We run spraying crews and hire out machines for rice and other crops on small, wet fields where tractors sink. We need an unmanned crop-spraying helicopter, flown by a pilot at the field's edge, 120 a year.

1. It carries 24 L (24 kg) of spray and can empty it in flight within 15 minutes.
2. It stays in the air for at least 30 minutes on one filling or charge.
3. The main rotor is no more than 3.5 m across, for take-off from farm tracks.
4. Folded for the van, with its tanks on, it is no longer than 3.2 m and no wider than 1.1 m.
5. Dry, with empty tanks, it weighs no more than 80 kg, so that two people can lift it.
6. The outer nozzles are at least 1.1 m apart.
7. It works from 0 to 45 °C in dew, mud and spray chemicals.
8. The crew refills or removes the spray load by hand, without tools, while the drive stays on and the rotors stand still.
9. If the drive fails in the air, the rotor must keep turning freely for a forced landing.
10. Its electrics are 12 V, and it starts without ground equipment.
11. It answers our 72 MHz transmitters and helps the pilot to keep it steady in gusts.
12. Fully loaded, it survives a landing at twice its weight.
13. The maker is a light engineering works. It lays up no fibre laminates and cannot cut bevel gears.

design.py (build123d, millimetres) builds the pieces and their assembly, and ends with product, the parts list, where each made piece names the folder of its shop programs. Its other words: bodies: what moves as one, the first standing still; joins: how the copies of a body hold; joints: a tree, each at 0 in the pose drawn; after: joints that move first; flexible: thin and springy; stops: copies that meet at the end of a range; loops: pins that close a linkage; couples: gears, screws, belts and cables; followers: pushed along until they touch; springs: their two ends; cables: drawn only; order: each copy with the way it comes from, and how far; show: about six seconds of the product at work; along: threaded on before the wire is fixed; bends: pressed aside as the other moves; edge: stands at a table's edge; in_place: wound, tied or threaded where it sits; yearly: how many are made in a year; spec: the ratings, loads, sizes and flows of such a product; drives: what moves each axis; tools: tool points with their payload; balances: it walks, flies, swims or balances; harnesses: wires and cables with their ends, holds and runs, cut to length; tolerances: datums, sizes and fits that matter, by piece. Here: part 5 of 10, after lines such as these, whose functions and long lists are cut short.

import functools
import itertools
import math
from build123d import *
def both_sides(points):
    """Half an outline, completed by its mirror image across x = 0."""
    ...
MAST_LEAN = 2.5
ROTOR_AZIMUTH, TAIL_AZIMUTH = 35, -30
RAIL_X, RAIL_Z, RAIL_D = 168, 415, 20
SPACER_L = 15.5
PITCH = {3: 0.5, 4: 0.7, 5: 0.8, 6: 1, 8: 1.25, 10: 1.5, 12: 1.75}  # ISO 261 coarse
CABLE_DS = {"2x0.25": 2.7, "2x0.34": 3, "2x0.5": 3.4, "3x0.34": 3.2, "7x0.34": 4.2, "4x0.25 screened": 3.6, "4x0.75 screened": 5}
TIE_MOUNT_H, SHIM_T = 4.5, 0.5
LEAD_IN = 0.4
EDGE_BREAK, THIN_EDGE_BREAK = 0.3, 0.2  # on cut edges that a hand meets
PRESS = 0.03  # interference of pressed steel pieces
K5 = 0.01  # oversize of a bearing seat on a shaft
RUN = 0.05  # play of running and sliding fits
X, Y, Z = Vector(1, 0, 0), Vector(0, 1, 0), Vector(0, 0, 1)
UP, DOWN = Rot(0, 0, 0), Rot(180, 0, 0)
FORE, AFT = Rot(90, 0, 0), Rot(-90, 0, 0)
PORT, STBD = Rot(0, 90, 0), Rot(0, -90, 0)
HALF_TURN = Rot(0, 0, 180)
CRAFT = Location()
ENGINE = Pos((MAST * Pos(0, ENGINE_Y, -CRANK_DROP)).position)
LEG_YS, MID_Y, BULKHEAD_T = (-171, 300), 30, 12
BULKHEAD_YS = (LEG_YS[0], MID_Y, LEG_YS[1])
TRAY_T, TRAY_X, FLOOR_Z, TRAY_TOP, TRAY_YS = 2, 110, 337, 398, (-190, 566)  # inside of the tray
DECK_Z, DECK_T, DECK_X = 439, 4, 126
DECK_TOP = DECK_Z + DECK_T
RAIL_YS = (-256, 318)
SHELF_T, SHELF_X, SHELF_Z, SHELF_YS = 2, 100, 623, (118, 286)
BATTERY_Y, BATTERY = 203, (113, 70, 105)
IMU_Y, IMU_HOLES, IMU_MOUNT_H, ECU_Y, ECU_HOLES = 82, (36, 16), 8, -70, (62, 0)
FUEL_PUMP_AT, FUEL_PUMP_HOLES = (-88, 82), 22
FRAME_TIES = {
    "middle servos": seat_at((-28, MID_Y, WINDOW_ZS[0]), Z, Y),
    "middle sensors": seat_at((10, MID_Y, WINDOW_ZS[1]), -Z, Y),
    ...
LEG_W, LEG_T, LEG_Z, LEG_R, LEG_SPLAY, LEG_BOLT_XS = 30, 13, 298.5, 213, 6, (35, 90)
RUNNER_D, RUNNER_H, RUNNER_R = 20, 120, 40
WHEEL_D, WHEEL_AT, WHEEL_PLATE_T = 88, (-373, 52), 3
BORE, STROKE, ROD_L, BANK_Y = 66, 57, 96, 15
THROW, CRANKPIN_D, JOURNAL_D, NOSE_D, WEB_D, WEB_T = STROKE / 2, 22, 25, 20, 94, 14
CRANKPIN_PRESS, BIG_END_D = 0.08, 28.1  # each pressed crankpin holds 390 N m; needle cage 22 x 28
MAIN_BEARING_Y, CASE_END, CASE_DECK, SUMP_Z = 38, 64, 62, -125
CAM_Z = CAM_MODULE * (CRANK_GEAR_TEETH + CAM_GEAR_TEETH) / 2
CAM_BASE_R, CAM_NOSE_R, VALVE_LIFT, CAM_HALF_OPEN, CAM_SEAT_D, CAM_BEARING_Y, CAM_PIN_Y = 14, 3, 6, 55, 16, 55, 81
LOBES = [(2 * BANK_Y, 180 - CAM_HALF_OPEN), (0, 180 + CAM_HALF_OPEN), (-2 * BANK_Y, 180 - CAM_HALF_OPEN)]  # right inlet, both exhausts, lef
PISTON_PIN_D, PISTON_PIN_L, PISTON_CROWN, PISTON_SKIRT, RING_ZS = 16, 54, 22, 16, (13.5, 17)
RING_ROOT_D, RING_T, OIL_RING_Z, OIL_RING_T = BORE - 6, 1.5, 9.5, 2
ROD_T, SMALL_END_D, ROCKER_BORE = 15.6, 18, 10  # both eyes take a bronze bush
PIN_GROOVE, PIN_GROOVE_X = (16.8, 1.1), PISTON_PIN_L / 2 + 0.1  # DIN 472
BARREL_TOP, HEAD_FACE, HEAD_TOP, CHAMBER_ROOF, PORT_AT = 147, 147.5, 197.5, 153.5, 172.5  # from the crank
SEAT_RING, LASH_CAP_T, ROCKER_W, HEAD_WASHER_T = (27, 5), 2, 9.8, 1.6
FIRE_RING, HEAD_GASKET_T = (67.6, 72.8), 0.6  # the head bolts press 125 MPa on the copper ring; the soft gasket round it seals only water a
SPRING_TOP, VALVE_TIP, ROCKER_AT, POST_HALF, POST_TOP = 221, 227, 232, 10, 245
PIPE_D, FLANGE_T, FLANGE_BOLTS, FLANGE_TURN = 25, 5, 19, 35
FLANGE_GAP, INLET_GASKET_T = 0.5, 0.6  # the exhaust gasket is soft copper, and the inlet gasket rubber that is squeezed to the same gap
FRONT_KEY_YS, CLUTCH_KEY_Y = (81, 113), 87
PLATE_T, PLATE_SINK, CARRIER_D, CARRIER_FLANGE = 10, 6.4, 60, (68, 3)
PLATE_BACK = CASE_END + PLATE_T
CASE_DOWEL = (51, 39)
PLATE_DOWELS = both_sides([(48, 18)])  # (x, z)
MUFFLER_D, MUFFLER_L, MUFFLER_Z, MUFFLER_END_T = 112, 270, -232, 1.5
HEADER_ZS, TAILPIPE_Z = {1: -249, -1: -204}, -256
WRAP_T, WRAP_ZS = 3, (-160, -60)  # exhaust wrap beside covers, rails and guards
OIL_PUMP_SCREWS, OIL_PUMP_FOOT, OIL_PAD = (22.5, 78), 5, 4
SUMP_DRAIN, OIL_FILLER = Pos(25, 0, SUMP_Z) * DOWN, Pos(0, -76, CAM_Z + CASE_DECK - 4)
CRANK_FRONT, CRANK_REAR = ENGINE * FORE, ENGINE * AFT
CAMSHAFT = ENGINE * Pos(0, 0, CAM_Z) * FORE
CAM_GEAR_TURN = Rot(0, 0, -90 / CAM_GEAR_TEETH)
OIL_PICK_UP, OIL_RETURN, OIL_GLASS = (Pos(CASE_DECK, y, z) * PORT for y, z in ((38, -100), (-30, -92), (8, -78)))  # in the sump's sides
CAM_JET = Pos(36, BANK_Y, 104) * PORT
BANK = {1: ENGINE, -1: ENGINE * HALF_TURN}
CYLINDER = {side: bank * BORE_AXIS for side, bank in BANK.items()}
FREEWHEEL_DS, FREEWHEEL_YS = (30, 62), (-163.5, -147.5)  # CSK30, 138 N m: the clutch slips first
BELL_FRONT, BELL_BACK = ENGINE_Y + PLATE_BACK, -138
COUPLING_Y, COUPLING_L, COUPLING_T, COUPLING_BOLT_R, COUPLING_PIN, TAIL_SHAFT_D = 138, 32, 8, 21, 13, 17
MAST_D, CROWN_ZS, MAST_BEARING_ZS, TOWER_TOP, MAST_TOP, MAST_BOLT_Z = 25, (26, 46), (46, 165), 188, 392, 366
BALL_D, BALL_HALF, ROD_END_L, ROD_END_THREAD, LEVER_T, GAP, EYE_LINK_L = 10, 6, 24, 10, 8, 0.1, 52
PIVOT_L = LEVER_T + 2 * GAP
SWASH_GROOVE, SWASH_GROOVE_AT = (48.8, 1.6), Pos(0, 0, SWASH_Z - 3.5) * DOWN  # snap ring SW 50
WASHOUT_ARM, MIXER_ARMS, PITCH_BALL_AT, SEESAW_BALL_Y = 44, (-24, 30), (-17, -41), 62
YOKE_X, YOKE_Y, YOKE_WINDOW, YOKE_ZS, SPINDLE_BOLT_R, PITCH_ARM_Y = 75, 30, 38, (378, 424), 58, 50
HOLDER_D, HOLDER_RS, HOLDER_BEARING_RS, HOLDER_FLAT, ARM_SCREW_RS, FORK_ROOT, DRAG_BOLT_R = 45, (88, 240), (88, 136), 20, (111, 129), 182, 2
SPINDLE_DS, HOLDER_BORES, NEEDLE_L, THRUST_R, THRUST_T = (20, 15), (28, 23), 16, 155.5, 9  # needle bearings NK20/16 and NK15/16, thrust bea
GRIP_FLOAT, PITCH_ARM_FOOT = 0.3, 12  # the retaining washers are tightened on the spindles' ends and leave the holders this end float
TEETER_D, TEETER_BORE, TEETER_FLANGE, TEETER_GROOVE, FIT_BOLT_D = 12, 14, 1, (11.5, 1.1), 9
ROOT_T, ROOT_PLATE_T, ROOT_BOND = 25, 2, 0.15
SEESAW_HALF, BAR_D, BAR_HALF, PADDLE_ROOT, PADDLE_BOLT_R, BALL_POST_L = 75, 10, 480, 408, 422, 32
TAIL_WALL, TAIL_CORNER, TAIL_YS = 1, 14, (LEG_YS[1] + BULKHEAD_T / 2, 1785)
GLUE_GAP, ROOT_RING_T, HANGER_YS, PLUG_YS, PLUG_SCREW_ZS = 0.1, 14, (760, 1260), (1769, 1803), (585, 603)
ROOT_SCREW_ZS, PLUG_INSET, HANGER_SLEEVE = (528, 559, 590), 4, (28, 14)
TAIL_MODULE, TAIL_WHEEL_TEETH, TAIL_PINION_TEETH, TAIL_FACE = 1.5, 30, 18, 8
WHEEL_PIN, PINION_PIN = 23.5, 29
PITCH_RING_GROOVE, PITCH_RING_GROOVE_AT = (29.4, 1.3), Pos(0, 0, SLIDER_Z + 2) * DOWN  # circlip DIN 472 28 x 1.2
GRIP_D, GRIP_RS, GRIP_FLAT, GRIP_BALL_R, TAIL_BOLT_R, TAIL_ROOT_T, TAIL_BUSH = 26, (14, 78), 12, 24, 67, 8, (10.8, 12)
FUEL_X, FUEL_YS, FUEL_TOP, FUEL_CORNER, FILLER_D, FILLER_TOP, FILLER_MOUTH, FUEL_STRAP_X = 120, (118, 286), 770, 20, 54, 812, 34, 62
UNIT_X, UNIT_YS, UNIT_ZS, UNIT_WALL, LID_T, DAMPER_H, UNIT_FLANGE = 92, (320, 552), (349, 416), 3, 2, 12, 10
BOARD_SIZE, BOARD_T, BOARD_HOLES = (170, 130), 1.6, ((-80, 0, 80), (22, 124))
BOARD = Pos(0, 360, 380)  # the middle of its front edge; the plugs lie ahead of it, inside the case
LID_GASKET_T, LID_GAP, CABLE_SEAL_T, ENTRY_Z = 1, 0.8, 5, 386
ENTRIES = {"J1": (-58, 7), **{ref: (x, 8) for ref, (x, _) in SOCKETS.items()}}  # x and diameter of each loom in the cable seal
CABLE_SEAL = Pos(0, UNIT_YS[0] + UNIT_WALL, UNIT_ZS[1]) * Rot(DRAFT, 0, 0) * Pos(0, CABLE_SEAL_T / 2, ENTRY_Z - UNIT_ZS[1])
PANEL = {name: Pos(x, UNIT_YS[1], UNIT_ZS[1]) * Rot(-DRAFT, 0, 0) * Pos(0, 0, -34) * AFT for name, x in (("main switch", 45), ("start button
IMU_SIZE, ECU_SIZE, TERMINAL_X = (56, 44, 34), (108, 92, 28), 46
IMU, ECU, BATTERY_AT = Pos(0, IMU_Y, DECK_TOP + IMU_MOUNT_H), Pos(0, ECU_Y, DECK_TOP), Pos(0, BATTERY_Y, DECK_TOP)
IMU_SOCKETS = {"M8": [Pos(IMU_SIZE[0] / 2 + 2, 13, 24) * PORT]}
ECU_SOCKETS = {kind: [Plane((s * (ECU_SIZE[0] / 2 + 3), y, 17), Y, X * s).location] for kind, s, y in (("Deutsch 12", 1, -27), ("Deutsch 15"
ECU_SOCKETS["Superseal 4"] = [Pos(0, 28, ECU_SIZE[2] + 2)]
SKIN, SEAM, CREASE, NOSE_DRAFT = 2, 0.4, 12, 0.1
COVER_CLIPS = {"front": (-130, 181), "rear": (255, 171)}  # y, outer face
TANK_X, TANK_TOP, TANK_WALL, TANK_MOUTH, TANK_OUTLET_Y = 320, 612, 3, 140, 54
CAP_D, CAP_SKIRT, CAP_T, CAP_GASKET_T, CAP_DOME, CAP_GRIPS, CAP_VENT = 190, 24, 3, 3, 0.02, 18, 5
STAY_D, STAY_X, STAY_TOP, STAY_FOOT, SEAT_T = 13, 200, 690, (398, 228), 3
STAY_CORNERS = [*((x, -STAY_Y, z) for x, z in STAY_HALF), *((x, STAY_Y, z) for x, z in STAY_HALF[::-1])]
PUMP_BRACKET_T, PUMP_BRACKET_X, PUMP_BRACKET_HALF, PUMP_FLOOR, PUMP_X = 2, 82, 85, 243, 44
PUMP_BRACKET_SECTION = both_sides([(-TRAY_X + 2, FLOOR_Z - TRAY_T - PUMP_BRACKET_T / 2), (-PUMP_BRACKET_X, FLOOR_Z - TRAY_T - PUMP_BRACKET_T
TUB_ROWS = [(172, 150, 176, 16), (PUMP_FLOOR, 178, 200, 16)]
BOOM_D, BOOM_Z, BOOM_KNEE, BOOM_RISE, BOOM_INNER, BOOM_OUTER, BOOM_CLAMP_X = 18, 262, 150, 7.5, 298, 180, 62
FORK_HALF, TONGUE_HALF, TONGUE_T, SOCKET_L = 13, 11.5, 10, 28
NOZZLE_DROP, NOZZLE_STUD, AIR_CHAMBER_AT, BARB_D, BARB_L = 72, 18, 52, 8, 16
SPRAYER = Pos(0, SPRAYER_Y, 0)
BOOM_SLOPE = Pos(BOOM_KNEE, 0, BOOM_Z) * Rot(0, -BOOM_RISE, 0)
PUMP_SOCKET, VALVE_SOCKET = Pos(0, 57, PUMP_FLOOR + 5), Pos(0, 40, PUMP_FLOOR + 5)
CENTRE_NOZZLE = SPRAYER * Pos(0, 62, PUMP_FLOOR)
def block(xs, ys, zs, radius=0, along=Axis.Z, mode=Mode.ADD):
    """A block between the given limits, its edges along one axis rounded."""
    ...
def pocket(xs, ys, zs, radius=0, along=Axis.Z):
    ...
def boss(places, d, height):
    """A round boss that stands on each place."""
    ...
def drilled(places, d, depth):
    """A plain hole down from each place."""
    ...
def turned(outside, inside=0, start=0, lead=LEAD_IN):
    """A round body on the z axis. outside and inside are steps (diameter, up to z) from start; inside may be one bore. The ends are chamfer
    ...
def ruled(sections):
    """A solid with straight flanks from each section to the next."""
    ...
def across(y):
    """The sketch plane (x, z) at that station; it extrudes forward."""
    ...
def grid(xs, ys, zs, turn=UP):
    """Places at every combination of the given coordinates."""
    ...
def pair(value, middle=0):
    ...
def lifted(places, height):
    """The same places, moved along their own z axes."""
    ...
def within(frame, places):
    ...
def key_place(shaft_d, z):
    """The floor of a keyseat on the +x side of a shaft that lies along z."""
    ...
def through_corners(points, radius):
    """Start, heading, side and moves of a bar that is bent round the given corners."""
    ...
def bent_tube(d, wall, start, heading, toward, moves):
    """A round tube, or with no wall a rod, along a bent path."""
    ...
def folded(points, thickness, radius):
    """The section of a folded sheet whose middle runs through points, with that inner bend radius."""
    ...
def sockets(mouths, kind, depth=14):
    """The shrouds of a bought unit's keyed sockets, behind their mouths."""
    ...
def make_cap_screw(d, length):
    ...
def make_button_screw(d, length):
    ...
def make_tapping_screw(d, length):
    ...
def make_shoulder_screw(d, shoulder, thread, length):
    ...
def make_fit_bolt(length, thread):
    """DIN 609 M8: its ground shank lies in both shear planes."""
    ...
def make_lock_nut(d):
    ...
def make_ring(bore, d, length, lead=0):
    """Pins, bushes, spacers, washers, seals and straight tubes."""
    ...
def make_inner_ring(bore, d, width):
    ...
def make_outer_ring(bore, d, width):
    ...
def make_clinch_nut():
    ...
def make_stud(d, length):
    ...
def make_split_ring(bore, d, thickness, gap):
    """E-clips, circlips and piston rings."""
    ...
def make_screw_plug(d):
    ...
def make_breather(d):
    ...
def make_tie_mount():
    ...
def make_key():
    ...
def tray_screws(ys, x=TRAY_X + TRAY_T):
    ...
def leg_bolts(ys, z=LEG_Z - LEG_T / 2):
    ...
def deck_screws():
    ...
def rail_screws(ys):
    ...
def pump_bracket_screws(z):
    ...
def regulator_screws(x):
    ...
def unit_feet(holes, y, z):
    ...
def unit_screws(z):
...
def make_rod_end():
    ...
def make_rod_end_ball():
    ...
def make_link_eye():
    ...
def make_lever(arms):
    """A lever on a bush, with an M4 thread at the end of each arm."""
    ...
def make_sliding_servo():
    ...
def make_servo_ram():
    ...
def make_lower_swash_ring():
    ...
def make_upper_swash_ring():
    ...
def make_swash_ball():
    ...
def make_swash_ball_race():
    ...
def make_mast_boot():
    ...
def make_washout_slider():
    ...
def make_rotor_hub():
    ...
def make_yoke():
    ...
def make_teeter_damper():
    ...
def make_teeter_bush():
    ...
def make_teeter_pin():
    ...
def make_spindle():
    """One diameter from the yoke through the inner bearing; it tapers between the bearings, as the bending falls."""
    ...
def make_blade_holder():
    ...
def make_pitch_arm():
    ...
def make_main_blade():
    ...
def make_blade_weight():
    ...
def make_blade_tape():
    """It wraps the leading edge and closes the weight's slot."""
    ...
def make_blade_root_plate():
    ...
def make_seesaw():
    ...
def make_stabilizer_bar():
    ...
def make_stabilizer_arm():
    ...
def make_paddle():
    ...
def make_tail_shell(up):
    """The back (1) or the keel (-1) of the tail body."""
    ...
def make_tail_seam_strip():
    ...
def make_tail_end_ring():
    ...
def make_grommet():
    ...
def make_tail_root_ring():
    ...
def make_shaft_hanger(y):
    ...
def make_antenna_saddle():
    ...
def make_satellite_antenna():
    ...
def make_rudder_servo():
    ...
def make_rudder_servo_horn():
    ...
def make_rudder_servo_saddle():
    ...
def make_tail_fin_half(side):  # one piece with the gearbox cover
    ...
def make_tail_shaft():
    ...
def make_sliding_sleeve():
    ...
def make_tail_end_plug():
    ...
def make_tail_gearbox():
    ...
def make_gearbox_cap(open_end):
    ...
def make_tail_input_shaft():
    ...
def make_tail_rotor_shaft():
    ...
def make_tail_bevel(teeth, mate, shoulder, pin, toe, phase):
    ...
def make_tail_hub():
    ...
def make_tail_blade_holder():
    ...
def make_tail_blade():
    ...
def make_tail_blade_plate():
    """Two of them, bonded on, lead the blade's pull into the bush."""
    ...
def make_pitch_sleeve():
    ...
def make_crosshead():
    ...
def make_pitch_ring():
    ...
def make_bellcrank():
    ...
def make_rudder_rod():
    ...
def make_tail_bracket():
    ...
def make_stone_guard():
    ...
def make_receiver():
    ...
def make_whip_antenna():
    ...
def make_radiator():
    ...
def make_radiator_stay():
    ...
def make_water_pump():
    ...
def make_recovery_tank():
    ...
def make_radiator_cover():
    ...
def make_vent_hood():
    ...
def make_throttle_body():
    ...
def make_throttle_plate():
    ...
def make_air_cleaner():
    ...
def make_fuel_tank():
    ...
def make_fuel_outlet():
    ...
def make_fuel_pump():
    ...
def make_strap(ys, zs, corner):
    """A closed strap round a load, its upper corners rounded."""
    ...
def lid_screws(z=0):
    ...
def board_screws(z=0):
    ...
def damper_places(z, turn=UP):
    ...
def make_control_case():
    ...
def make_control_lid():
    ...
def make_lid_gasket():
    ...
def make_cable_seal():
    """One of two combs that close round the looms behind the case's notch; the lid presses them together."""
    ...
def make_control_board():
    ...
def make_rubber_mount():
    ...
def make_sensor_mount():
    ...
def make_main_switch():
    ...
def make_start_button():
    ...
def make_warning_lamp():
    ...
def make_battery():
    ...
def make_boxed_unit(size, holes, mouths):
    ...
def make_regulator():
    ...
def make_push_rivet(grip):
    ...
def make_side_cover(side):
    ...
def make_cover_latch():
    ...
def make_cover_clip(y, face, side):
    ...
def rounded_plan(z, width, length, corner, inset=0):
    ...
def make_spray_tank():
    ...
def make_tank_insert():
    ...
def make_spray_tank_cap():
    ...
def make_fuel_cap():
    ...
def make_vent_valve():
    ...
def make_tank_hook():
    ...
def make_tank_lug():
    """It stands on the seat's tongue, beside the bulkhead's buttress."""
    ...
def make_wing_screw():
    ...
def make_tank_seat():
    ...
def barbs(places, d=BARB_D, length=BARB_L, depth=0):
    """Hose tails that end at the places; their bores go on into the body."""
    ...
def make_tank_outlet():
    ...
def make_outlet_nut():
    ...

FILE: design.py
def boom_clamp_bolts(z):
    return grid(pair(BOOM_CLAMP_X), pair(16), z)


def pump_screws(z):
    return grid([s * PUMP_X + x for s in (1, -1) for x in pair(22)], pair(42), z)


def tub_screws(z):
    return grid(pair(66), pair(76), z)


def make_pump_bracket():
    top = PUMP_FLOOR + PUMP_BRACKET_T
    with BuildPart() as bracket:
        extrude(across(PUMP_BRACKET_HALF) * folded(PUMP_BRACKET_SECTION, PUMP_BRACKET_T, PUMP_BRACKET_T), 2 * PUMP_BRACKET_HALF, dir=-Y)
        pocket(pair(PUMP_BRACKET_X + 3), pair(55), (top + 7, FLOOR_Z - 18), 14, Axis.X)
        drilled(within(SPRAYER.inverse(), pump_bracket_screws(FLOOR_Z - TRAY_T - PUMP_BRACKET_T)) + boom_clamp_bolts(top) + [Pos(0, 62, top)], 5.5, PUMP_BRACKET_T)
        drilled([VALVE_SOCKET, *(Pos(x, 0, 0) * PUMP_SOCKET for x in pair(PUMP_X))], 15, 5)
        drilled(pump_screws(top) + tub_screws(top), 4.5, PUMP_BRACKET_T)
    return bracket.part


def pump_barbs():
    """Inlet and outlet."""
    return grid(0, 82, (PUMP_FLOOR - 19, PUMP_FLOOR - 45), AFT)


def make_spray_pump():
    with BuildPart() as pump:
        for y in pair(42):
            block(pair(27), pair(7, y), (PUMP_FLOOR - 14, PUMP_FLOOR), 5)
        boss(Pos(0, -64, PUMP_FLOOR - 31) * AFT, 46, 100)
        block(pair(25), (26, 66), (PUMP_FLOOR - 57, PUMP_FLOOR - 5), 8, Axis.Y)
        boss(Pos(0, 46, PUMP_FLOOR - 57) * DOWN, 14, 8)  # bypass valve
        barbs(pump_barbs())
        sockets([PUMP_SOCKET], "M8", 12)
        drilled(grid(pair(22), pair(42), PUMP_FLOOR), 4, 9)
    return pump.part


def make_pump_tub():
    (low, *floor), rim = TUB_ROWS
    with BuildPart() as tub:
        add(ruled([rounded_plan(*row) for row in TUB_ROWS]))
        fillet(tub.edges().group_by(Axis.Z)[0], 6)
        add(ruled([rounded_plan(low + 2.5, *floor, 2.5), rounded_plan(*rim, 2.5)]), mode=Mode.SUBTRACT)
        for x, side in itertools.product(pair(66), (1, -1)):
            block(pair(5, x), (side * 70, side * 96.5), (PUMP_FLOOR - 13, PUMP_FLOOR))
        drilled(tub_screws(PUMP_FLOOR), 3, 13)
        pocket(pair(56), (60, 120), (PUMP_FLOOR - 58, PUMP_FLOOR + 20), 8, Axis.Y)
        drilled(Pos(0, 62, low + 5), 30, 5)
    return tub.part


def boom_bends():
    end = (BOOM_SLOPE * Pos(BOOM_INNER - 18, 0, 0)).position
    return through_corners([(x, 0, z) for x, z in both_sides([(end.X, end.Z), (BOOM_KNEE, BOOM_Z)])], 4 * BOOM_D)


def make_boom_clamp_half():
    height = BOOM_Z - PUMP_FLOOR - PUMP_BRACKET_T
    with BuildPart() as half:
        block(pair(12), pair(23), (0.4, height), 3)
        drilled(Pos(12, 0, 0) * PORT, BOOM_D, 24)
        drilled(grid(0, pair(16), height), 5.5, height)
    return half.part


def make_boom_fork():
    with BuildPart() as fork:
        block((-18 - SOCKET_L, 15), pair(15), pair(FORK_HALF), 5, Axis.X)
        pocket((-TONGUE_HALF, 20), (-TONGUE_HALF, 20), pair(TONGUE_T / 2 + RUN))
        drilled(Pos(-18 - SOCKET_L, 0, 0) * STBD, BOOM_D + 0.2, SOCKET_L)
        drilled(Pos(0, 0, FORK_HALF), 6.2, 2 * FORK_HALF)
    return fork.part


def make_boom_knuckle():
    with BuildPart() as knuckle:
        Cylinder(TONGUE_HALF - 0.3, TONGUE_T)
        block((0, 26), pair(TONGUE_HALF), pair(TONGUE_T / 2))
        boss(Pos(22, 0, 0) * PORT, 2 * FORK_HALF, SOCKET_L + 5)
        drilled(Pos(27 + SOCKET_L, 0, 0) * PORT, BOOM_D + 0.2, SOCKET_L)
        drilled(Pos(0, 0, FORK_HALF), 6.3, 2 * FORK_HALF)
    return knuckle.part


def make_nozzle_arm():
    with BuildPart() as arm:
        boss(Pos(-SOCKET_L, 0, 0) * PORT, BOOM_D + 6, SOCKET_L + 12)
        turned([(20, 12 - NOZZLE_DROP), (16, 0), (9, 20)], start=-NOZZLE_DROP)
        drilled(Pos(-SOCKET_L, 0, 0) * STBD, BOOM_D + 0.2, SOCKET_L)
        drilled(Pos(0, 0, -NOZZLE_DROP) * DOWN, 6.8, NOZZLE_STUD + 2)  # core of the nozzle body's M8 stud
    return arm.part


def nozzle_barb():
    return Pos(-30, 0, -NOZZLE_DROP - 13) * STBD


def make_nozzle_body():
    with BuildPart() as body:
        turned([(14, -NOZZLE_DROP - 26), (26, -NOZZLE_DROP), (8, NOZZLE_STUD - NOZZLE_DROP)], start=-NOZZLE_DROP - 34)
        boss(Pos(0, 0, -NOZZLE_DROP - 13) * PORT, 25, 26)  # check valve
        drilled(Pos(0, 0, -NOZZLE_DROP - 34) * DOWN, 6, 24)
        barbs([nozzle_barb()], depth=10)
    return body.part


def make_nozzle_cap():
    with BuildPart() as cap:
        turned([(11, -12), (22, 0)], [(1.2, -14), (6, -8), (14, 0)], -20, 0.3)
        for side in (1, -1):
            block(pair(2), (side * 10, side * 17), (-11, -1))
    return cap.part


def centre_nozzle_barbs():
    return grid(0, 28, (-22, -44), AFT)


def make_centre_nozzle_valve():
    with BuildPart() as valve:
        turned([(14, -86), (24, 0)], start=-94)
        block(pair(11), (-34, -8), (-38, -4), 4)  # solenoid
        sockets([CENTRE_NOZZLE.inverse() * SPRAYER * VALVE_SOCKET], "M8", 10)
        drilled(UP, 5, 10)
        drilled(Pos(0, 0, -94) * DOWN, 6, 76)
        barbs(centre_nozzle_barbs(), depth=8)
    return valve.part


def air_chamber_barbs():
    """Inlet and outlet."""
    return [Pos(-26, 0, -26) * STBD, Pos(26, 0, -26) * PORT]


def make_air_chamber():
    with BuildPart() as chamber:
        boss(Pos(-8, 0, 0) * PORT, BOOM_D + 8, 16)
        turned([(16, -10)], start=-50)
        with Locations((0, 0, -70)):
            Sphere(32)
        drilled(Pos(8, 0, 0) * PORT, BOOM_D, 16)
        barbs(air_chamber_barbs(), depth=7)
    return chamber.part


# ---------------------------------------------------------------- words of the product


def copies(name, first, last):
    return [f"{name}-{k}" for k in range(first, last + 1)]


def point(frame, x=0, y=0, z=0):
    return list((frame * Pos(x, y, z)).position)


def way(frame, direction):
    return [round(v, 12) for v in ((frame * Pos(direction)).position - frame.position).normalized()]


def put(names, frame, direction, travel, **more):
    return {"put": [names] if isinstance(names, str) else names, "from": way(frame, direction), "travel": travel, **more}


def path_in(frame, *moves):
    return [list((frame * Pos(move)).position - frame.position) for move in moves]


def joint(name, kind, on, moves, frame, axis, limits=None, **more):
    return {"name": name, "type": kind, "on": on, "moves": moves, "at": point(frame), "axis": way(frame, axis), **({"range": limits} if limits else {}), **more}


def loop(first, second, frame, axis=Z, **more):
    return {"between": [first, second], "at": point(frame), "axis": way(frame, axis), **more}


def hose(d, finish, start, via, end, body="frame"):
    ends = [["frame", point(start), way(start, Z)], [body, point(end), way(end, -Z)]]
    return {"d": d, "finish": finish, "through": [ends[0], *(["frame", list(p)] for p in via), ends[1]]}


def plug(on, by, mouth, **more):
    return {"on": on, "by": by, "at": point(mouth), "out": way(mouth, Z), "row": way(mouth, X), **more}


def rings(on, studs):
    """Ring terminals on a pair of studs; the wires leave along the studs' x axes."""
    plus, minus = studs
    return {"on": on, "by": "ring M5", "at": list((plus.position + minus.position) / 2), "out": way(plus, X), "row": way(plus, Z), "pins": {"1": point(plus), "2": point(minus)}}


def tie(on, at, along):
    return {"tie": on, "at": list(at), "along": list(along)}


def tied(mount, place, d, **more):
    """A bundle of that diameter, tied down on a mount."""
    return {"tie": mount, "at": point(place, z=TIE_MOUNT_H + d / 2), "along": way(place, X), **more}


def sealed(ref):
    """The loom of that socket, where it passes the control unit's cable seal."""
    return {"by": "Cable seal-1", "at": point(CABLE_SEAL, ENTRIES[ref][0]), "along": [0, 1, 0]}


def lead(start, end, size, *cores):
    """The wires from one plug to pins 1, 2, ... of another; each core is net, pin at the start, colour and amps."""
    return [[net, f"{start}.{pin}", f"{end}.{k}", f"{size} {colour}", amps] for k, (net, pin, colour, amps) in enumerate(cores, 1)]


def cable(start, end, kind, *cores):
    """A jacketed cable from one plug to pins 1, 2, ... of another; its cores are given as for a lead."""
    return {"kind": f"{kind} ETFE cable", "d": CABLE_DS[kind], "from": start, "to": end,
            "cores": [[net, str(pin), str(k), colour, amps] for k, (net, pin, colour, amps) in enumerate(cores, 1)]}


def threads(places, d, depth, male=False, pitch=None):
    return [{"male": male, "d": d, "pitch": pitch or PITCH[d], "from": point(place), "to": point(place, z=-depth)} for place in places]


if __name__ == "__main__":
    spacer = make_ring(5.5, 12, SPACER_L, LEAD_IN)
    frame_tray = make_frame_tray()
    front_bulkhead = make_front_bulkhead()
    middle_bulkhead = make_middle_bulkhead()
    rear_bulkhead = make_rear_bulkhead()
    deck = make_deck()
    side_rail = make_side_rail()
    fuel_tank_bracket = make_fuel_tank_bracket()
    muffler_guard = make_muffler_guard()
    leg = make_leg()
    leg_beam = make_leg_beam()
    runner = make_runner()
    runner_saddle = make_runner_saddle()
    runner_shoe = make_runner_shoe()
    wheel_plate = make_wheel_plate()
    wheel = make_wheel()
    wheel_axle = make_ring(5.2, 10, RUNNER_D, LEAD_IN)
    tie_mount = make_tie_mount()
    clinch_nut_m5 = make_clinch_nut()
    button_screw_m5x12 = make_button_screw(5, 12)
    screw_m5x12 = make_cap_screw(5, 12)
    tube_plug = make_tube_plug()
    screw_m6x55 = make_cap_screw(6, 55)
    screw_m5x35 = make_cap_screw(5, 35)
    lock_nut_m5 = make_lock_nut(5)
    screw_m5x16 = make_cap_screw(5, 16)
    control_case = make_control_case()
    control_lid = make_control_lid()
    lid_gasket = make_lid_gasket()
    cable_seal = make_cable_seal()
    sensor_mount = make_sensor_mount()
    control_board = make_control_board()
    rubber_mount = make_rubber_mount()
    button_screw_m4x8 = make_button_screw(4, 8)
    main_switch = make_main_switch()
    start_button = make_start_button()
    warning_lamp = make_warning_lamp()
    tapping_screw_2_9x9_5 = make_tapping_screw(2.9, 9.5)
    tapping_screw_3_9x13 = make_tapping_screw(3.9, 13)
    screw_m4x6 = make_cap_screw(4, 6)
    regulator = make_regulator()
    attitude_sensor = make_boxed_unit(IMU_SIZE, IMU_HOLES, IMU_SOCKETS)
    engine_controller = make_boxed_unit(ECU_SIZE, ECU_HOLES, ECU_SOCKETS)
    fuel_pump = make_fuel_pump()
    screw_m4x8 = make_cap_screw(4, 8)
    crankcase_half = make_crankcase_half()
    centre_web = make_centre_web()
    front_crank_half = make_front_crank_half()
    rear_crank_half = make_rear_crank_half()
    crankpin = make_ring(0, CRANKPIN_D + CRANKPIN_PRESS, 2 * BANK_Y + WEB_T, 0.8)
    connecting_rod = make_connecting_rod()
    piston = make_piston()
    cylinder_liner = make_cylinder_liner()
    cylinder_barrel = make_cylinder_barrel()
    head_gasket = make_head_gasket()
    cylinder_head = make_cylinder_head()
    rocker_cover = make_rocker_cover()
    rocker = make_rocker()
    valve_spring = make_valve_spring()
    spring_retainer = make_spring_retainer()
    tappet = make_tappet()
    pushrod = make_ring(0, 6, VALVE_TIP - LASH_CAP_T - CAM_BASE_R - 46, LEAD_IN)
    camshaft = make_camshaft()
    cam_lobe = make_cam_lobe()
    crank_gear = make_crank_gear()
    cam_gear = make_cam_gear()
    seal_carrier = make_seal_carrier()
    timing_cover = make_timing_cover()
    engine_plate = make_engine_plate()
    port_flange = make_port_flange()
    inlet_gasket = make_port_gasket(INLET_GASKET_T)
    exhaust_gasket = make_port_gasket(FLANGE_GAP)
    screw_m5x14 = make_cap_screw(5, 14)
    intake_pipe = bent_tube(PIPE_D, 1.5, *intake_bends())
    left_exhaust_pipe = bent_tube(PIPE_D, 1.5, *header_bends(1))
    right_exhaust_pipe = bent_tube(PIPE_D, 1.5, *header_bends(-1))
    tailpipe = bent_tube(PIPE_D, 1.5, *tailpipe_bends())
    plenum = make_plenum()
    muffler_shell = make_ring(MUFFLER_D - 2, MUFFLER_D, MUFFLER_L, EDGE_BREAK)
    left_muffler_end = make_muffler_end([HEADER_ZS[1]])
    right_muffler_end = make_muffler_end([HEADER_ZS[-1], TAILPIPE_Z])
    clutch_hub = make_clutch_hub()
    clutch_shoe = make_clutch_shoe()
    clutch_lining = make_clutch_lining()
    clutch_cover = make_ring(8.4, 88, 2)
    generator_stator = make_generator_stator()
    generator_rotor = make_generator_rotor()
    gear_case = make_gear_case()
    mast_tower = make_mast_tower()
    clutch_housing = make_clutch_housing()
    layshaft = make_layshaft()
    spur_wheel = make_spur_wheel()
    input_shaft = make_input_shaft()
    clutch_drum = make_clutch_drum()
    mast = make_mast()
    mast_sleeve = make_ring(MAST_D + 0.4, 31, MAST_BEARING_ZS[1] - MAST_BEARING_ZS[0] - 15, LEAD_IN)
    seal_cap = make_seal_cap()
    coupling_flange = make_coupling_flange()
    coupling_disc = make_coupling_disc()
    bevel_pinion = make_bevel_pinion()
    crown_wheel = make_crown_wheel()
    pin_6x16 = make_ring(0, 6, 16, LEAD_IN)
    big_end_needle_cage = make_ring(CRANKPIN_D + 0.11, BIG_END_D - 0.03, 15)
    bearing_nj205_inner_ring = make_inner_ring(25, 52, 15)
    bearing_nj205_outer_ring = make_outer_ring(25, 52, 15)
    bearing_6205_inner_ring = make_inner_ring(25, 52, 15)
    bearing_6205_outer_ring = make_outer_ring(25, 52, 15)
    bearing_6001_inner_ring = make_inner_ring(12, 28, 8)
    bearing_6001_outer_ring = make_outer_ring(12, 28, 8)
    pin_4x20 = make_ring(0, 4, 20, LEAD_IN)
    screw_m6x75 = make_cap_screw(6, 75)
    drain_plug = make_screw_plug(8)
    sump_plug = make_screw_plug(10)
    lip_seal_25x35 = make_ring(25, 35, 7)
    key = make_key()
    button_screw_m6x40 = make_button_screw(6, 40)
    lip_seal_30x40 = make_ring(30, 40, 4)
    oil_filler_cap = make_breather(12)
    screw_m5x30 = make_cap_screw(5, 30)
    washer_8_4x28 = make_ring(8.4, 28, 3)
    screw_m8x16 = make_cap_screw(8, 16)
    piston_ring = make_split_ring(RING_ROOT_D + 0.6, BORE - 0.02, RING_T - RUN, 0.4)
    oil_ring = make_split_ring(RING_ROOT_D + 0.6, BORE - 0.02, OIL_RING_T - RUN, 0.25)
    piston_pin = make_ring(9, PISTON_PIN_D - 0.02, PISTON_PIN_L, LEAD_IN)
    piston_pin_circlip = make_split_ring(13, PIN_GROOVE[0], 1, 3)
    hose_elbow = make_hose_elbow()
    valve_guide = make_ring(5, 9.5 + PRESS, 28, LEAD_IN)
    valve_seat = make_valve_seat()
    valve = make_valve()
    valve_collet = make_valve_collet()
    fire_ring = make_ring(*FIRE_RING, HEAD_FACE - BARREL_TOP)
    small_end_bush = make_oiled_bush(PISTON_PIN_D + 0.02, SMALL_END_D, ROD_T)

    rocker_bush = make_oiled_bush(8 + 0.02, ROCKER_BORE, ROCKER_W)
    starter_ring_gear = make_starter_ring_gear()
    starter_motor = make_starter_motor()
    starter_pinion = make_starter_pinion()
    screw_m6x20 = make_cap_screw(6, 20)
    oil_pump = make_oil_pump()
    oil_pump_shaft = make_oil_pump_shaft()
    oil_jet = make_hose_union(8, 5.5, 1)
    rocker_oil_jet = make_hose_union(8, 5.5, 0.5)
    oil_union = make_hose_union(10, BARB_D, 6)
    oil_strainer = make_hose_union(10, BARB_D, 6)
    oil_elbow = make_oil_elbow()
    oil_sight_glass = make_oil_sight_glass()
    muffler_baffle = make_muffler_baffle()
    exhaust_wrap = make_ring(PIPE_D, PIPE_D + 2 * WRAP_T, WRAP_ZS[1] - WRAP_ZS[0])
    washer_8_4x15 = make_ring(8.4, 15, HEAD_WASHER_T)
    screw_m8x150 = make_cap_screw(8, 150)
    lash_cap = make_lash_cap()
    rocker_shaft = make_rocker_shaft()
    e_clip_6 = make_split_ring(6, 12, 0.7, 5.2)
    spark_plug = make_spark_plug()
    ignition_coil = make_ignition_coil()
    injector = make_injector()
    temperature_sensor = make_temperature_sensor()
    garter_spring = make_garter_spring()
    shim_25x32 = make_ring(25.1, 32, SHIM_T)
    washer_5_3x27 = make_ring(5.3, 27, 3)
    bearing_6003_inner_ring = make_inner_ring(17, 35, 10)
    bearing_6003_outer_ring = make_outer_ring(17, 35, 10)
    screw_m4x16 = make_cap_screw(4, 16)
    lip_seal_24x35 = make_ring(24, 35, 7)
    coupling_screw = make_shoulder_screw(6, COUPLING_T, 5, 6)
    pin_5x24 = make_ring(0, 5, 24, LEAD_IN)
    bearing_6002_inner_ring = make_inner_ring(15, 32, 9)
    bearing_6002_outer_ring = make_outer_ring(15, 32, 9)
    bearing_6004_inner_ring = make_inner_ring(20, 42, 12)
    bearing_6004_outer_ring = make_outer_ring(20, 42, 12)
    lip_seal_20x35 = make_ring(20, 35, 5)
    freewheel = make_ring(*FREEWHEEL_DS, FREEWHEEL_YS[1] - FREEWHEEL_YS[0], LEAD_IN)
    freewheel_hub = make_freewheel_hub()
    lip_seal_30x52 = make_ring(30, 52, 7)
    screw_m6x16 = make_cap_screw(6, 16)
    breather = make_breather(8)
    washer_6_4x11 = make_ring(6.4, 11, 1.6)
    screw_m6x110 = make_cap_screw(6, 110)
    engine_spacer = make_ring(8.5, 20, LEG_YS[0] - BULKHEAD_T / 2 - BELL_FRONT, LEAD_IN)
    screw_m8x45 = make_cap_screw(8, 45)
    rod_end = make_rod_end()
    rod_end_ball = make_rod_end_ball()
    pivot_screw = make_shoulder_screw(5, PIVOT_L, 4, 7)
    pivot_bush = make_ring(5 + RUN, 7, LEVER_T, 0.2)
    link_eye = make_link_eye()
    sliding_servo = make_sliding_servo()
    servo_ram = make_servo_ram()
    lower_swash_ring = make_lower_swash_ring()
    upper_swash_ring = make_upper_swash_ring()
    swash_ball = make_swash_ball()
    swash_ball_race = make_swash_ball_race()
    bearing_6810_inner_ring = make_inner_ring(50, 65, 7)
    bearing_6810_outer_ring = make_outer_ring(50, 65, 7)
    button_screw_m5x8 = make_button_screw(5, 8)
    swash_snap_ring = make_split_ring(SWASH_GROOVE[0], 53.4, 1.5, 5)
    stud_m4x20 = make_stud(4, 20)
    screw_m4x20 = make_cap_screw(4, 20)
    servo_rod = make_ring(0, 4, rod_length("servo"))
    washout_slider = make_washout_slider()
    washout_arm = make_lever(pair(WASHOUT_ARM))
    mixing_lever = make_lever(MIXER_ARMS)
    rotor_hub = make_rotor_hub()
    yoke = make_yoke()
    teeter_damper = make_teeter_damper()
    spindle = make_spindle()
    blade_holder = make_blade_holder()
    pitch_arm = make_pitch_arm()
    main_blade = make_main_blade()
    blade_root_plate = make_blade_root_plate()
    blade_weight = make_blade_weight()
    ball_post = make_ring(4.2, 9, BALL_POST_L, LEAD_IN)
    blade_bush = make_ring(10.1, 15.9, ROOT_T + 2 * ROOT_PLATE_T, LEAD_IN)
    seesaw = make_seesaw()
    stabilizer_bar = make_stabilizer_bar()
    stabilizer_arm = make_stabilizer_arm()
    paddle = make_paddle()
    mast_boot = make_mast_boot()
    pin_4x35 = make_ring(0, 4, 35, LEAD_IN)
    teeter_bush = make_teeter_bush()
    teeter_pin = make_teeter_pin()
    circlip_12 = make_split_ring(TEETER_GROOVE[0], 15.6, 1, 1.5)
    spindle_bolt = make_fit_bolt(42, 14.5)
    lock_nut_m8 = make_lock_nut(8)
    bearing_6902_inner_ring = make_inner_ring(15, 28, 7)
    bearing_6902_outer_ring = make_outer_ring(15, 28, 7)
    inner_pitch_bearing = make_ring(SPINDLE_DS[0] + 2 * K5, HOLDER_BORES[0], NEEDLE_L, LEAD_IN)
    outer_pitch_bearing = make_ring(SPINDLE_DS[1] + 2 * K5, HOLDER_BORES[1], NEEDLE_L, LEAD_IN)
    spindle_collar = make_ring(SPINDLE_DS[0] + GAP, 30, HOLDER_RS[0] - YOKE_X - GRIP_FLOAT, LEAD_IN)
    blade_tape = make_blade_tape()
    thrust_bearing_race = make_ring(16, 28, THRUST_T / 2)
    thrust_bearing_shaft_washer = make_ring(15, 28, THRUST_T / 2)
    screw_m5x20 = make_cap_screw(5, 20)
    bearing_6800_inner_ring = make_inner_ring(10, 19, 5)
    bearing_6800_outer_ring = make_outer_ring(10, 19, 5)
    pin_3x20 = make_ring(0, 3, 20, LEAD_IN)
    screw_m4x25 = make_cap_screw(4, 25)
    lock_nut_m4 = make_lock_nut(4)
    mast_bolt = make_fit_bolt(55, 16.5)
    stabilizer_rod = make_ring(0, 4, rod_length("stabilizer"))
    screw_m4x50 = make_cap_screw(4, 50)
    pitch_rod = make_ring(0, 4, rod_length("pitch"))
    mixer_rod = make_ring(0, 4, rod_length("mixer"))
    tail_body = make_tail_shell(1)
    tail_keel = make_tail_shell(-1)
    tail_seam_strip = make_tail_seam_strip()
    tail_end_ring = make_tail_end_ring()
    hanger_sleeve = make_ring(23 - PRESS, *HANGER_SLEEVE, LEAD_IN)
    sliding_sleeve = make_sliding_sleeve()
    tail_blade_plate = make_tail_blade_plate()
    tail_root_ring = make_tail_root_ring()
    front_shaft_hanger = make_shaft_hanger(HANGER_YS[0])
    rear_shaft_hanger = make_shaft_hanger(HANGER_YS[1])
    antenna_saddle = make_antenna_saddle()
    rudder_servo_saddle = make_rudder_servo_saddle()
    tail_blade = make_tail_blade()
    stone_guard = make_stone_guard()
    left_fin_half = make_tail_fin_half(1)
    right_fin_half = make_tail_fin_half(-1)
    tail_shaft = make_tail_shaft()
    tail_end_plug = make_tail_end_plug()
    tail_gearbox = make_tail_gearbox()
    blind_gearbox_cap = make_gearbox_cap(False)
    open_gearbox_cap = make_gearbox_cap(True)
    tail_input_shaft = make_tail_input_shaft()
    tail_rotor_shaft = make_tail_rotor_shaft()
    tail_hub = make_tail_hub()
    tail_blade_holder = make_tail_blade_holder()
    pitch_sleeve = make_pitch_sleeve()
    crosshead = make_crosshead()
    pitch_ring = make_pitch_ring()
    circlip_28 = make_split_ring(23.6, PITCH_RING_GROOVE[0], 1.2, 5)
    bellcrank = make_bellcrank()
    tail_bracket = make_tail_bracket()
    tail_bevel_wheel = make_tail_bevel(TAIL_WHEEL_TEETH, TAIL_PINION_TEETH, [(19, 19), (10, 19)], WHEEL_PIN, (14, 12), -MAST_LEAN)
    tail_bevel_pinion = make_tail_bevel(TAIL_PINION_TEETH, TAIL_WHEEL_TEETH, [(10, 24.6)], PINION_PIN, (7.5, 16.6), TAIL_AZIMUTH + 90 + 180 / TAIL_PINION_TEETH)
    tail_blade_bush = make_ring(5.1, *TAIL_BUSH, LEAD_IN)
    tail_bearing_spacer = make_ring(8.1, 10.4, 10, 0.2)
    rudder_servo = make_rudder_servo()
    rudder_servo_horn = make_rudder_servo_horn()
    needle_bearing = make_ring(TAIL_SHAFT_D + RUN, 23, 12, LEAD_IN)
    grommet = make_grommet()
    screw_m6x25 = make_cap_screw(6, 25)
    satellite_antenna = make_satellite_antenna()
    lip_seal_12x22 = make_ring(12, 22, 5)
    pin_4x32 = make_ring(0, 4, 32, LEAD_IN)
    screw_m4x12 = make_cap_screw(4, 12)
    screw_m5x45 = make_cap_screw(5, 45)
    button_screw_m4x16 = make_button_screw(4, 16)
    bearing_688_inner_ring = make_inner_ring(8, 16, 5)
    bearing_688_outer_ring = make_outer_ring(8, 16, 5)
    shim_12x16 = make_ring(12, 16, SHIM_T)
    tail_thrust_race = make_ring(8.2, 16, 2.5)
    tail_thrust_shaft_washer = make_ring(8, 15.8, 2.5)
    washer_5_3x14 = make_ring(5.3, 14, 2)
    screw_m5x10 = make_cap_screw(5, 10)
    receiver = make_receiver()
    whip_antenna = make_whip_antenna()
    rudder_rod = make_rudder_rod()
    radiator_stay = make_radiator_stay()
    vent_hood = make_vent_hood()
    radiator_cover = make_radiator_cover()
    fuel_tank = make_fuel_tank()
    fuel_cap = make_fuel_cap()
    vent_valve = make_vent_valve()
    fuel_cap_gasket = make_ring(FILLER_MOUTH, FILLER_MOUTH + 14, CAP_GASKET_T + 1)
    water_pump = make_water_pump()
    recovery_tank = make_recovery_tank()
    radiator = make_radiator()
    throttle_body = make_throttle_body()
    throttle_plate = make_throttle_plate()
    air_cleaner = make_air_cleaner()
    screw_m5x70 = make_cap_screw(5, 70)
    battery = make_battery()
    battery_strap = make_strap(pair(BATTERY[1] / 2, BATTERY_Y), (DECK_Z, DECK_TOP + BATTERY[2]), 3)
    fuel_outlet = make_fuel_outlet()
    fuel_tank_strap = make_strap(FUEL_YS, (SHELF_Z - SHELF_T, FUEL_TOP), FUEL_CORNER)
    left_cover = make_side_cover(1)
    left_front_cover_clip = make_cover_clip(*COVER_CLIPS["front"], 1)
    left_rear_cover_clip = make_cover_clip(*COVER_CLIPS["rear"], 1)
    right_cover = make_side_cover(-1)
    right_front_cover_clip = make_cover_clip(*COVER_CLIPS["front"], -1)
    right_rear_cover_clip = make_cover_clip(*COVER_CLIPS["rear"], -1)
    cover_latch = make_cover_latch()
    cover_rivet = make_push_rivet(SKIN)
    fin_rivet = make_push_rivet(SKIN + GLUE_GAP + TAIL_WALL)
    spray_tank = make_spray_tank()
    spray_tank_cap = make_spray_tank_cap()
    spray_cap_gasket = make_ring(TANK_MOUTH, TANK_MOUTH + 20, CAP_GASKET_T + 1)
    tank_stay = bent_tube(STAY_D, 2, *through_corners(STAY_CORNERS, 3 * STAY_D))
    tank_hook = make_tank_hook()
    tank_lug = make_tank_lug()
    tank_insert = make_tank_insert()
    wing_screw = make_wing_screw()
    tank_seat = make_tank_seat()
    pump_bracket = make_pump_bracket()
    pump_tub = make_pump_tub()
    boom_fork = make_boom_fork()
    boom_knuckle = make_boom_knuckle()
    nozzle_arm = make_nozzle_arm()
    centre_boom = bent_tube(BOOM_D, 1.5, *boom_bends())
    boom_arm = make_ring(BOOM_D - 3, BOOM_D, BOOM_OUTER - 27)
    boom_clamp_half = make_boom_clamp_half()
    nozzle_cap = make_nozzle_cap()
    spray_pump = make_spray_pump()
    screw_m4x10 = make_cap_screw(4, 10)
    centre_nozzle_valve = make_centre_nozzle_valve()
    air_chamber = make_air_chamber()
    nozzle_body = make_nozzle_body()
    screw_m6x35 = make_cap_screw(6, 35)
    lock_nut_m6 = make_lock_nut(6)
    screw_m5x8 = make_cap_screw(5, 8)
    tank_outlet = make_tank_outlet()
    outlet_nut = make_outlet_nut()
    screw_m10x55 = make_cap_screw(10, 55)
    lock_nut_m10 = make_lock_nut(10)

    assembly = Compound(children=[
        # frame
        CRAFT * frame_tray,  # Frame tray-1
        *[place * tie_mount for place in list(FRAME_TIES.values())],  # Tie mount
        *[place * clinch_nut_m5 for place in [p * DOWN for p in pump_bracket_screws(FLOOR_Z)]],  # Clinch nut M5
        Pos(0, LEG_YS[0], 0) * front_bulkhead,  # Front bulkhead-1
        Pos(0, MID_Y, 0) * middle_bulkhead,  # Middle bulkhead-1
        Pos(0, LEG_YS[1], 0) * rear_bulkhead,  # Rear bulkhead-1
        *[place * button_screw_m5x12 for place in tray_screws(BULKHEAD_YS)],  # Button screw M5x12
        CRAFT * deck,  # Deck-1
        *[place * button_screw_m5x12 for place in deck_screws()],  # Button screw M5x12
        *[place * side_rail for place in grid((RAIL_X, -RAIL_X), 0, RAIL_Z, AFT)],  # Side rail
        *[place * screw_m5x12 for place in lifted(rail_screws(BULKHEAD_YS), 2)],  # Screw M5x12, thread lock
        *[place * tube_plug for place in grid((RAIL_X, -RAIL_X), RAIL_YS[0], RAIL_Z, FORE)],  # Tube plug
        *[place * tube_plug for place in grid((RAIL_X, -RAIL_X), RAIL_YS[1], RAIL_Z, AFT)],  # Tube plug
        # landing gear
        *[place * leg_beam for place in grid(0, LEG_YS, FLOOR_Z - TRAY_T - LEG_W / 2, Plane.YZ.location)],  # Leg beam
        *[place * leg for place in grid(0, LEG_YS, 0) + grid(0, LEG_YS, 0, HALF_TURN)],  # Leg
        *[place * screw_m6x55 for place in leg_bolts(LEG_YS)],  # Screw M6x55, thread lock
        runner_frame(1) * runner,  # Runner-1
        runner_frame(1) * Pos(RUNNER_D / 2, 0, 0) * wheel_plate,  # Wheel plate-1
        runner_frame(1) * Pos(-RUNNER_D / 2, *WHEEL_AT) * PORT * wheel_axle,  # Wheel axle-1
        runner_frame(1) * Pos(0, *WHEEL_AT) * PORT * wheel,  # Wheel-1
        runner_frame(1) * Pos(-RUNNER_D / 2 - WHEEL_PLATE_T, 0, 0) * wheel_plate,  # Wheel plate-2
        *[runner_frame(1) * place * screw_m5x35 for place in wheel_bolts(RUNNER_D / 2 + WHEEL_PLATE_T)],  # Screw M5x35, thread lock
        *[runner_frame(1) * place * lock_nut_m5 for place in wheel_bolts(-RUNNER_D / 2 - WHEEL_PLATE_T, STBD)],  # Lock nut M5
        *[runner_frame(1) * place * runner_saddle for place in on_legs(1, [Pos(0, 0, RUNNER_H)])],  # Runner saddle
        *[runner_frame(1) * place * runner_shoe for place in on_legs(1, [UP])],  # Runner shoe
        *[runner_frame(1) * place * screw_m5x16 for place in on_legs(1, saddle_screws())],  # Screw M5x16, thread lock
        *[runner_frame(1) * place * screw_m5x35 for place in on_legs(1, [Pos(14, 0, 0) * PORT])],  # Screw M5x35, thread lock
        runner_frame(-1) * runner,  # Runner-2
        runner_frame(-1) * Pos(RUNNER_D / 2, 0, 0) * wheel_plate,  # Wheel plate-3
        runner_frame(-1) * Pos(-RUNNER_D / 2, *WHEEL_AT) * PORT * wheel_axle,  # Wheel axle-2
        runner_frame(-1) * Pos(0, *WHEEL_AT) * PORT * wheel,  # Wheel-2
        runner_frame(-1) * Pos(-RUNNER_D / 2 - WHEEL_PLATE_T, 0, 0) * wheel_plate,  # Wheel plate-4
        *[runner_frame(-1) * place * screw_m5x35 for place in wheel_bolts(RUNNER_D / 2 + WHEEL_PLATE_T)],  # Screw M5x35, thread lock
        *[runner_frame(-1) * place * lock_nut_m5 for place in wheel_bolts(-RUNNER_D / 2 - WHEEL_PLATE_T, STBD)],  # Lock nut M5
        *[runner_frame(-1) * place * runner_saddle for place in on_legs(-1, [Pos(0, 0, RUNNER_H)])],  # Runner saddle
        *[runner_frame(-1) * place * runner_shoe for place in on_legs(-1, [UP])],  # Runner shoe
        *[runner_frame(-1) * place * screw_m5x16 for place in on_legs(-1, saddle_screws())],  # Screw M5x16, thread lock
        *[runner_frame(-1) * place * screw_m5x35 for place in on_legs(-1, [Pos(14, 0, 0) * PORT])],  # Screw M5x35, thread lock
        # control unit and the units on the deck
        CRAFT * control_case,  # Control case-1
        *[place * rubber_mount for place in damper_places(FLOOR_Z)],  # Rubber mount
        *[place * button_screw_m4x8 for place in damper_places(UNIT_ZS[0] + UNIT_WALL)],  # Button screw M4x8
        PANEL["main switch"] * main_switch,  # Main switch-1
        PANEL["start button"] * start_button,  # Start button-1
        PANEL["warning lamp"] * warning_lamp,  # Warning lamp-1
        BOARD * control_board,  # Control board-1
        *[BOARD * place * tapping_screw_2_9x9_5 for place in board_screws(BOARD_T)],  # Tapping screw 2.9x9.5
        CABLE_SEAL * AFT * cable_seal,  # Cable seal-1
        CABLE_SEAL * FORE * cable_seal,  # Cable seal-2
        CRAFT * lid_gasket,  # Lid gasket-1
        Pos(0, 0, LID_GAP) * control_lid,  # Control lid-1
        *[place * tapping_screw_3_9x13 for place in lid_screws(LID_GAP + LID_T)],  # Tapping screw 3.9x13
        *[place * screw_m4x6 for place in damper_places(FLOOR_Z - TRAY_T, DOWN)],  # Screw M4x6, thread lock
        CRAFT * regulator,  # Regulator-1
        *[place * screw_m5x16 for place in regulator_screws(TRAY_X + TRAY_T + 6)],  # Screw M5x16, thread lock
        regulator_screws(TRAY_X)[0] * DOWN * lock_nut_m5,  # Lock nut M5-7
        regulator_screws(TRAY_X)[1] * DOWN * lock_nut_m5,  # Lock nut M5-8
        *[place * sensor_mount for place in unit_feet(IMU_HOLES, IMU_Y, DECK_TOP)],  # Sensor mount
        IMU * attitude_sensor,  # Attitude sensor-1
        *[IMU * place * screw_m4x8 for place in unit_feet(IMU_HOLES, 0, 4)],  # Screw M4x8, thread lock
        ECU * engine_controller,  # Engine controller-1
        Pos(*FUEL_PUMP_AT, DECK_TOP) * fuel_pump,  # Fuel pump-1
        *[place * screw_m4x8 for place in unit_screws(DECK_TOP + 4)],  # Screw M4x8, thread lock
        # engine
        BANK[1] * crankcase_half,  # Crankcase half-1
        CYLINDER[1] * Pos(BANK_Y, CAM_Z, CAM_BASE_R) * tappet,  # Tappet-1
        CYLINDER[1] * Pos(-BANK_Y, CAM_Z, CAM_BASE_R) * tappet,  # Tappet-2
        *[ENGINE * place * pin_6x16 for place in grid(8, pair(CASE_DOWEL[0]), CASE_DOWEL[1], STBD)],  # Pin 6x16
        CRANK_REAR * centre_web,  # Centre web-1
        BANK[1] * Pos(THROW, -WEB_T / 2, 0) * AFT * crankpin,  # Crankpin-1
        BANK[1] * Pos(THROW, BANK_Y - 7.5, 0) * AFT * big_end_needle_cage,  # Big-end needle cage-1
        BANK[1] * Pos(THROW, BANK_Y, 0) * AFT * connecting_rod,  # Connecting rod-1
        BANK[1] * Pos(THROW + ROD_L, BANK_Y - ROD_T / 2, 0) * AFT * small_end_bush,  # Small-end bush-1
        CRANK_REAR * rear_crank_half,  # Rear crank half-1
        CRANK_REAR * Pos(0, 0, MAIN_BEARING_Y) * bearing_nj205_inner_ring,  # Bearing NJ205 inner ring-1
        CRANK_REAR * Pos(0, 0, MAIN_BEARING_Y) * bearing_nj205_outer_ring,  # Bearing NJ205 outer ring-1
        BANK[-1] * Pos(THROW, -WEB_T / 2, 0) * AFT * crankpin,  # Crankpin-2
        BANK[-1] * Pos(THROW, BANK_Y - 7.5, 0) * AFT * big_end_needle_cage,  # Big-end needle cage-2
        BANK[-1] * Pos(THROW, BANK_Y, 0) * AFT * connecting_rod,  # Connecting rod-2
        BANK[-1] * Pos(THROW + ROD_L, BANK_Y - ROD_T / 2, 0) * AFT * small_end_bush,  # Small-end bush-2
        CRANK_FRONT * front_crank_half,  # Front crank half-1
        CRANK_FRONT * Pos(0, 0, MAIN_BEARING_Y) * bearing_nj205_inner_ring,  # Bearing NJ205 inner ring-2
        CRANK_FRONT * Pos(0, 0, MAIN_BEARING_Y) * bearing_nj205_outer_ring,  # Bearing NJ205 outer ring-2
        CRANK_FRONT * seal_carrier,  # Seal carrier-1
        CRANK_REAR * seal_carrier,  # Seal carrier-2
        CAMSHAFT * CAM_GEAR_TURN * camshaft,  # Camshaft-1
        *[CAMSHAFT * place * cam_lobe for place in [Pos(0, 0, z) * Rot(0, 0, turn) for z, turn in LOBES]],  # Cam lobe
        CAMSHAFT * Pos(0, 0, CAM_BEARING_Y) * bearing_6001_inner_ring,  # Bearing 6001 inner ring-1
        CAMSHAFT * Pos(0, 0, CAM_BEARING_Y) * bearing_6001_outer_ring,  # Bearing 6001 outer ring-1
        CAMSHAFT * Pos(0, 0, -CAM_BEARING_Y - 8) * bearing_6001_inner_ring,  # Bearing 6001 inner ring-2
        CAMSHAFT * Pos(0, 0, -CAM_BEARING_Y - 8) * bearing_6001_outer_ring,  # Bearing 6001 outer ring-2
        CAMSHAFT * CAM_GEAR_TURN * cam_gear,  # Cam gear-1
        CAMSHAFT * CAM_GEAR_TURN * Pos(-10, 0, CAM_PIN_Y) * PORT * pin_4x20,  # Pin 4x20-1
        BANK[-1] * crankcase_half,  # Crankcase half-2
        CYLINDER[-1] * Pos(BANK_Y, CAM_Z, CAM_BASE_R) * tappet,  # Tappet-3
        CYLINDER[-1] * Pos(-BANK_Y, CAM_Z, CAM_BASE_R) * tappet,  # Tappet-4
        *[BANK[1] * place * screw_m6x75 for place in case_bolts()],  # Screw M6x75, thread lock
        BANK[1] * SUMP_DRAIN * drain_plug,  # Drain plug-1
        BANK[1] * OIL_PICK_UP * oil_strainer,  # Oil strainer-1
        BANK[1] * OIL_RETURN * oil_union,  # Oil union-1
        BANK[1] * OIL_GLASS * oil_sight_glass,  # Oil sight glass-1
        BANK[1] * CAM_JET * oil_jet,  # Oil jet-1
        *[BANK[-1] * place * screw_m6x75 for place in case_bolts()],  # Screw M6x75, thread lock
        BANK[-1] * SUMP_DRAIN * drain_plug,  # Drain plug-2
        BANK[-1] * OIL_PICK_UP * sump_plug,  # Sump plug-1
        BANK[-1] * OIL_RETURN * oil_union,  # Oil union-2
        BANK[-1] * OIL_GLASS * oil_sight_glass,  # Oil sight glass-2
        BANK[-1] * CAM_JET * oil_jet,  # Oil jet-2
        CRANK_REAR * Pos(0, 0, CASE_END - 6) * lip_seal_25x35,  # Lip seal 25x35-1
        ENGINE * engine_plate,  # Engine plate-1
        *[ENGINE * place * pin_6x16 for place in end_screws(CASE_END - 8, PLATE_DOWELS)],  # Pin 6x16
        *[ENGINE * place * screw_m6x16 for place in end_screws(PLATE_BACK - PLATE_SINK)],  # Screw M6x16, thread lock
        ENGINE * oil_pump,  # Oil pump-1
        CAMSHAFT * CAM_GEAR_TURN * oil_pump_shaft,  # Oil pump shaft-1

        *[ENGINE * place * screw_m5x12 for place in oil_pump_screws(PLATE_BACK + OIL_PUMP_FOOT)],  # Screw M5x12, thread lock
        CRANK_FRONT * key_place(NOSE_D, FRONT_KEY_YS[0]) * key,  # Key-1
        CRANK_FRONT * crank_gear,  # Crank gear-1
        ENGINE * timing_cover,  # Timing cover-1
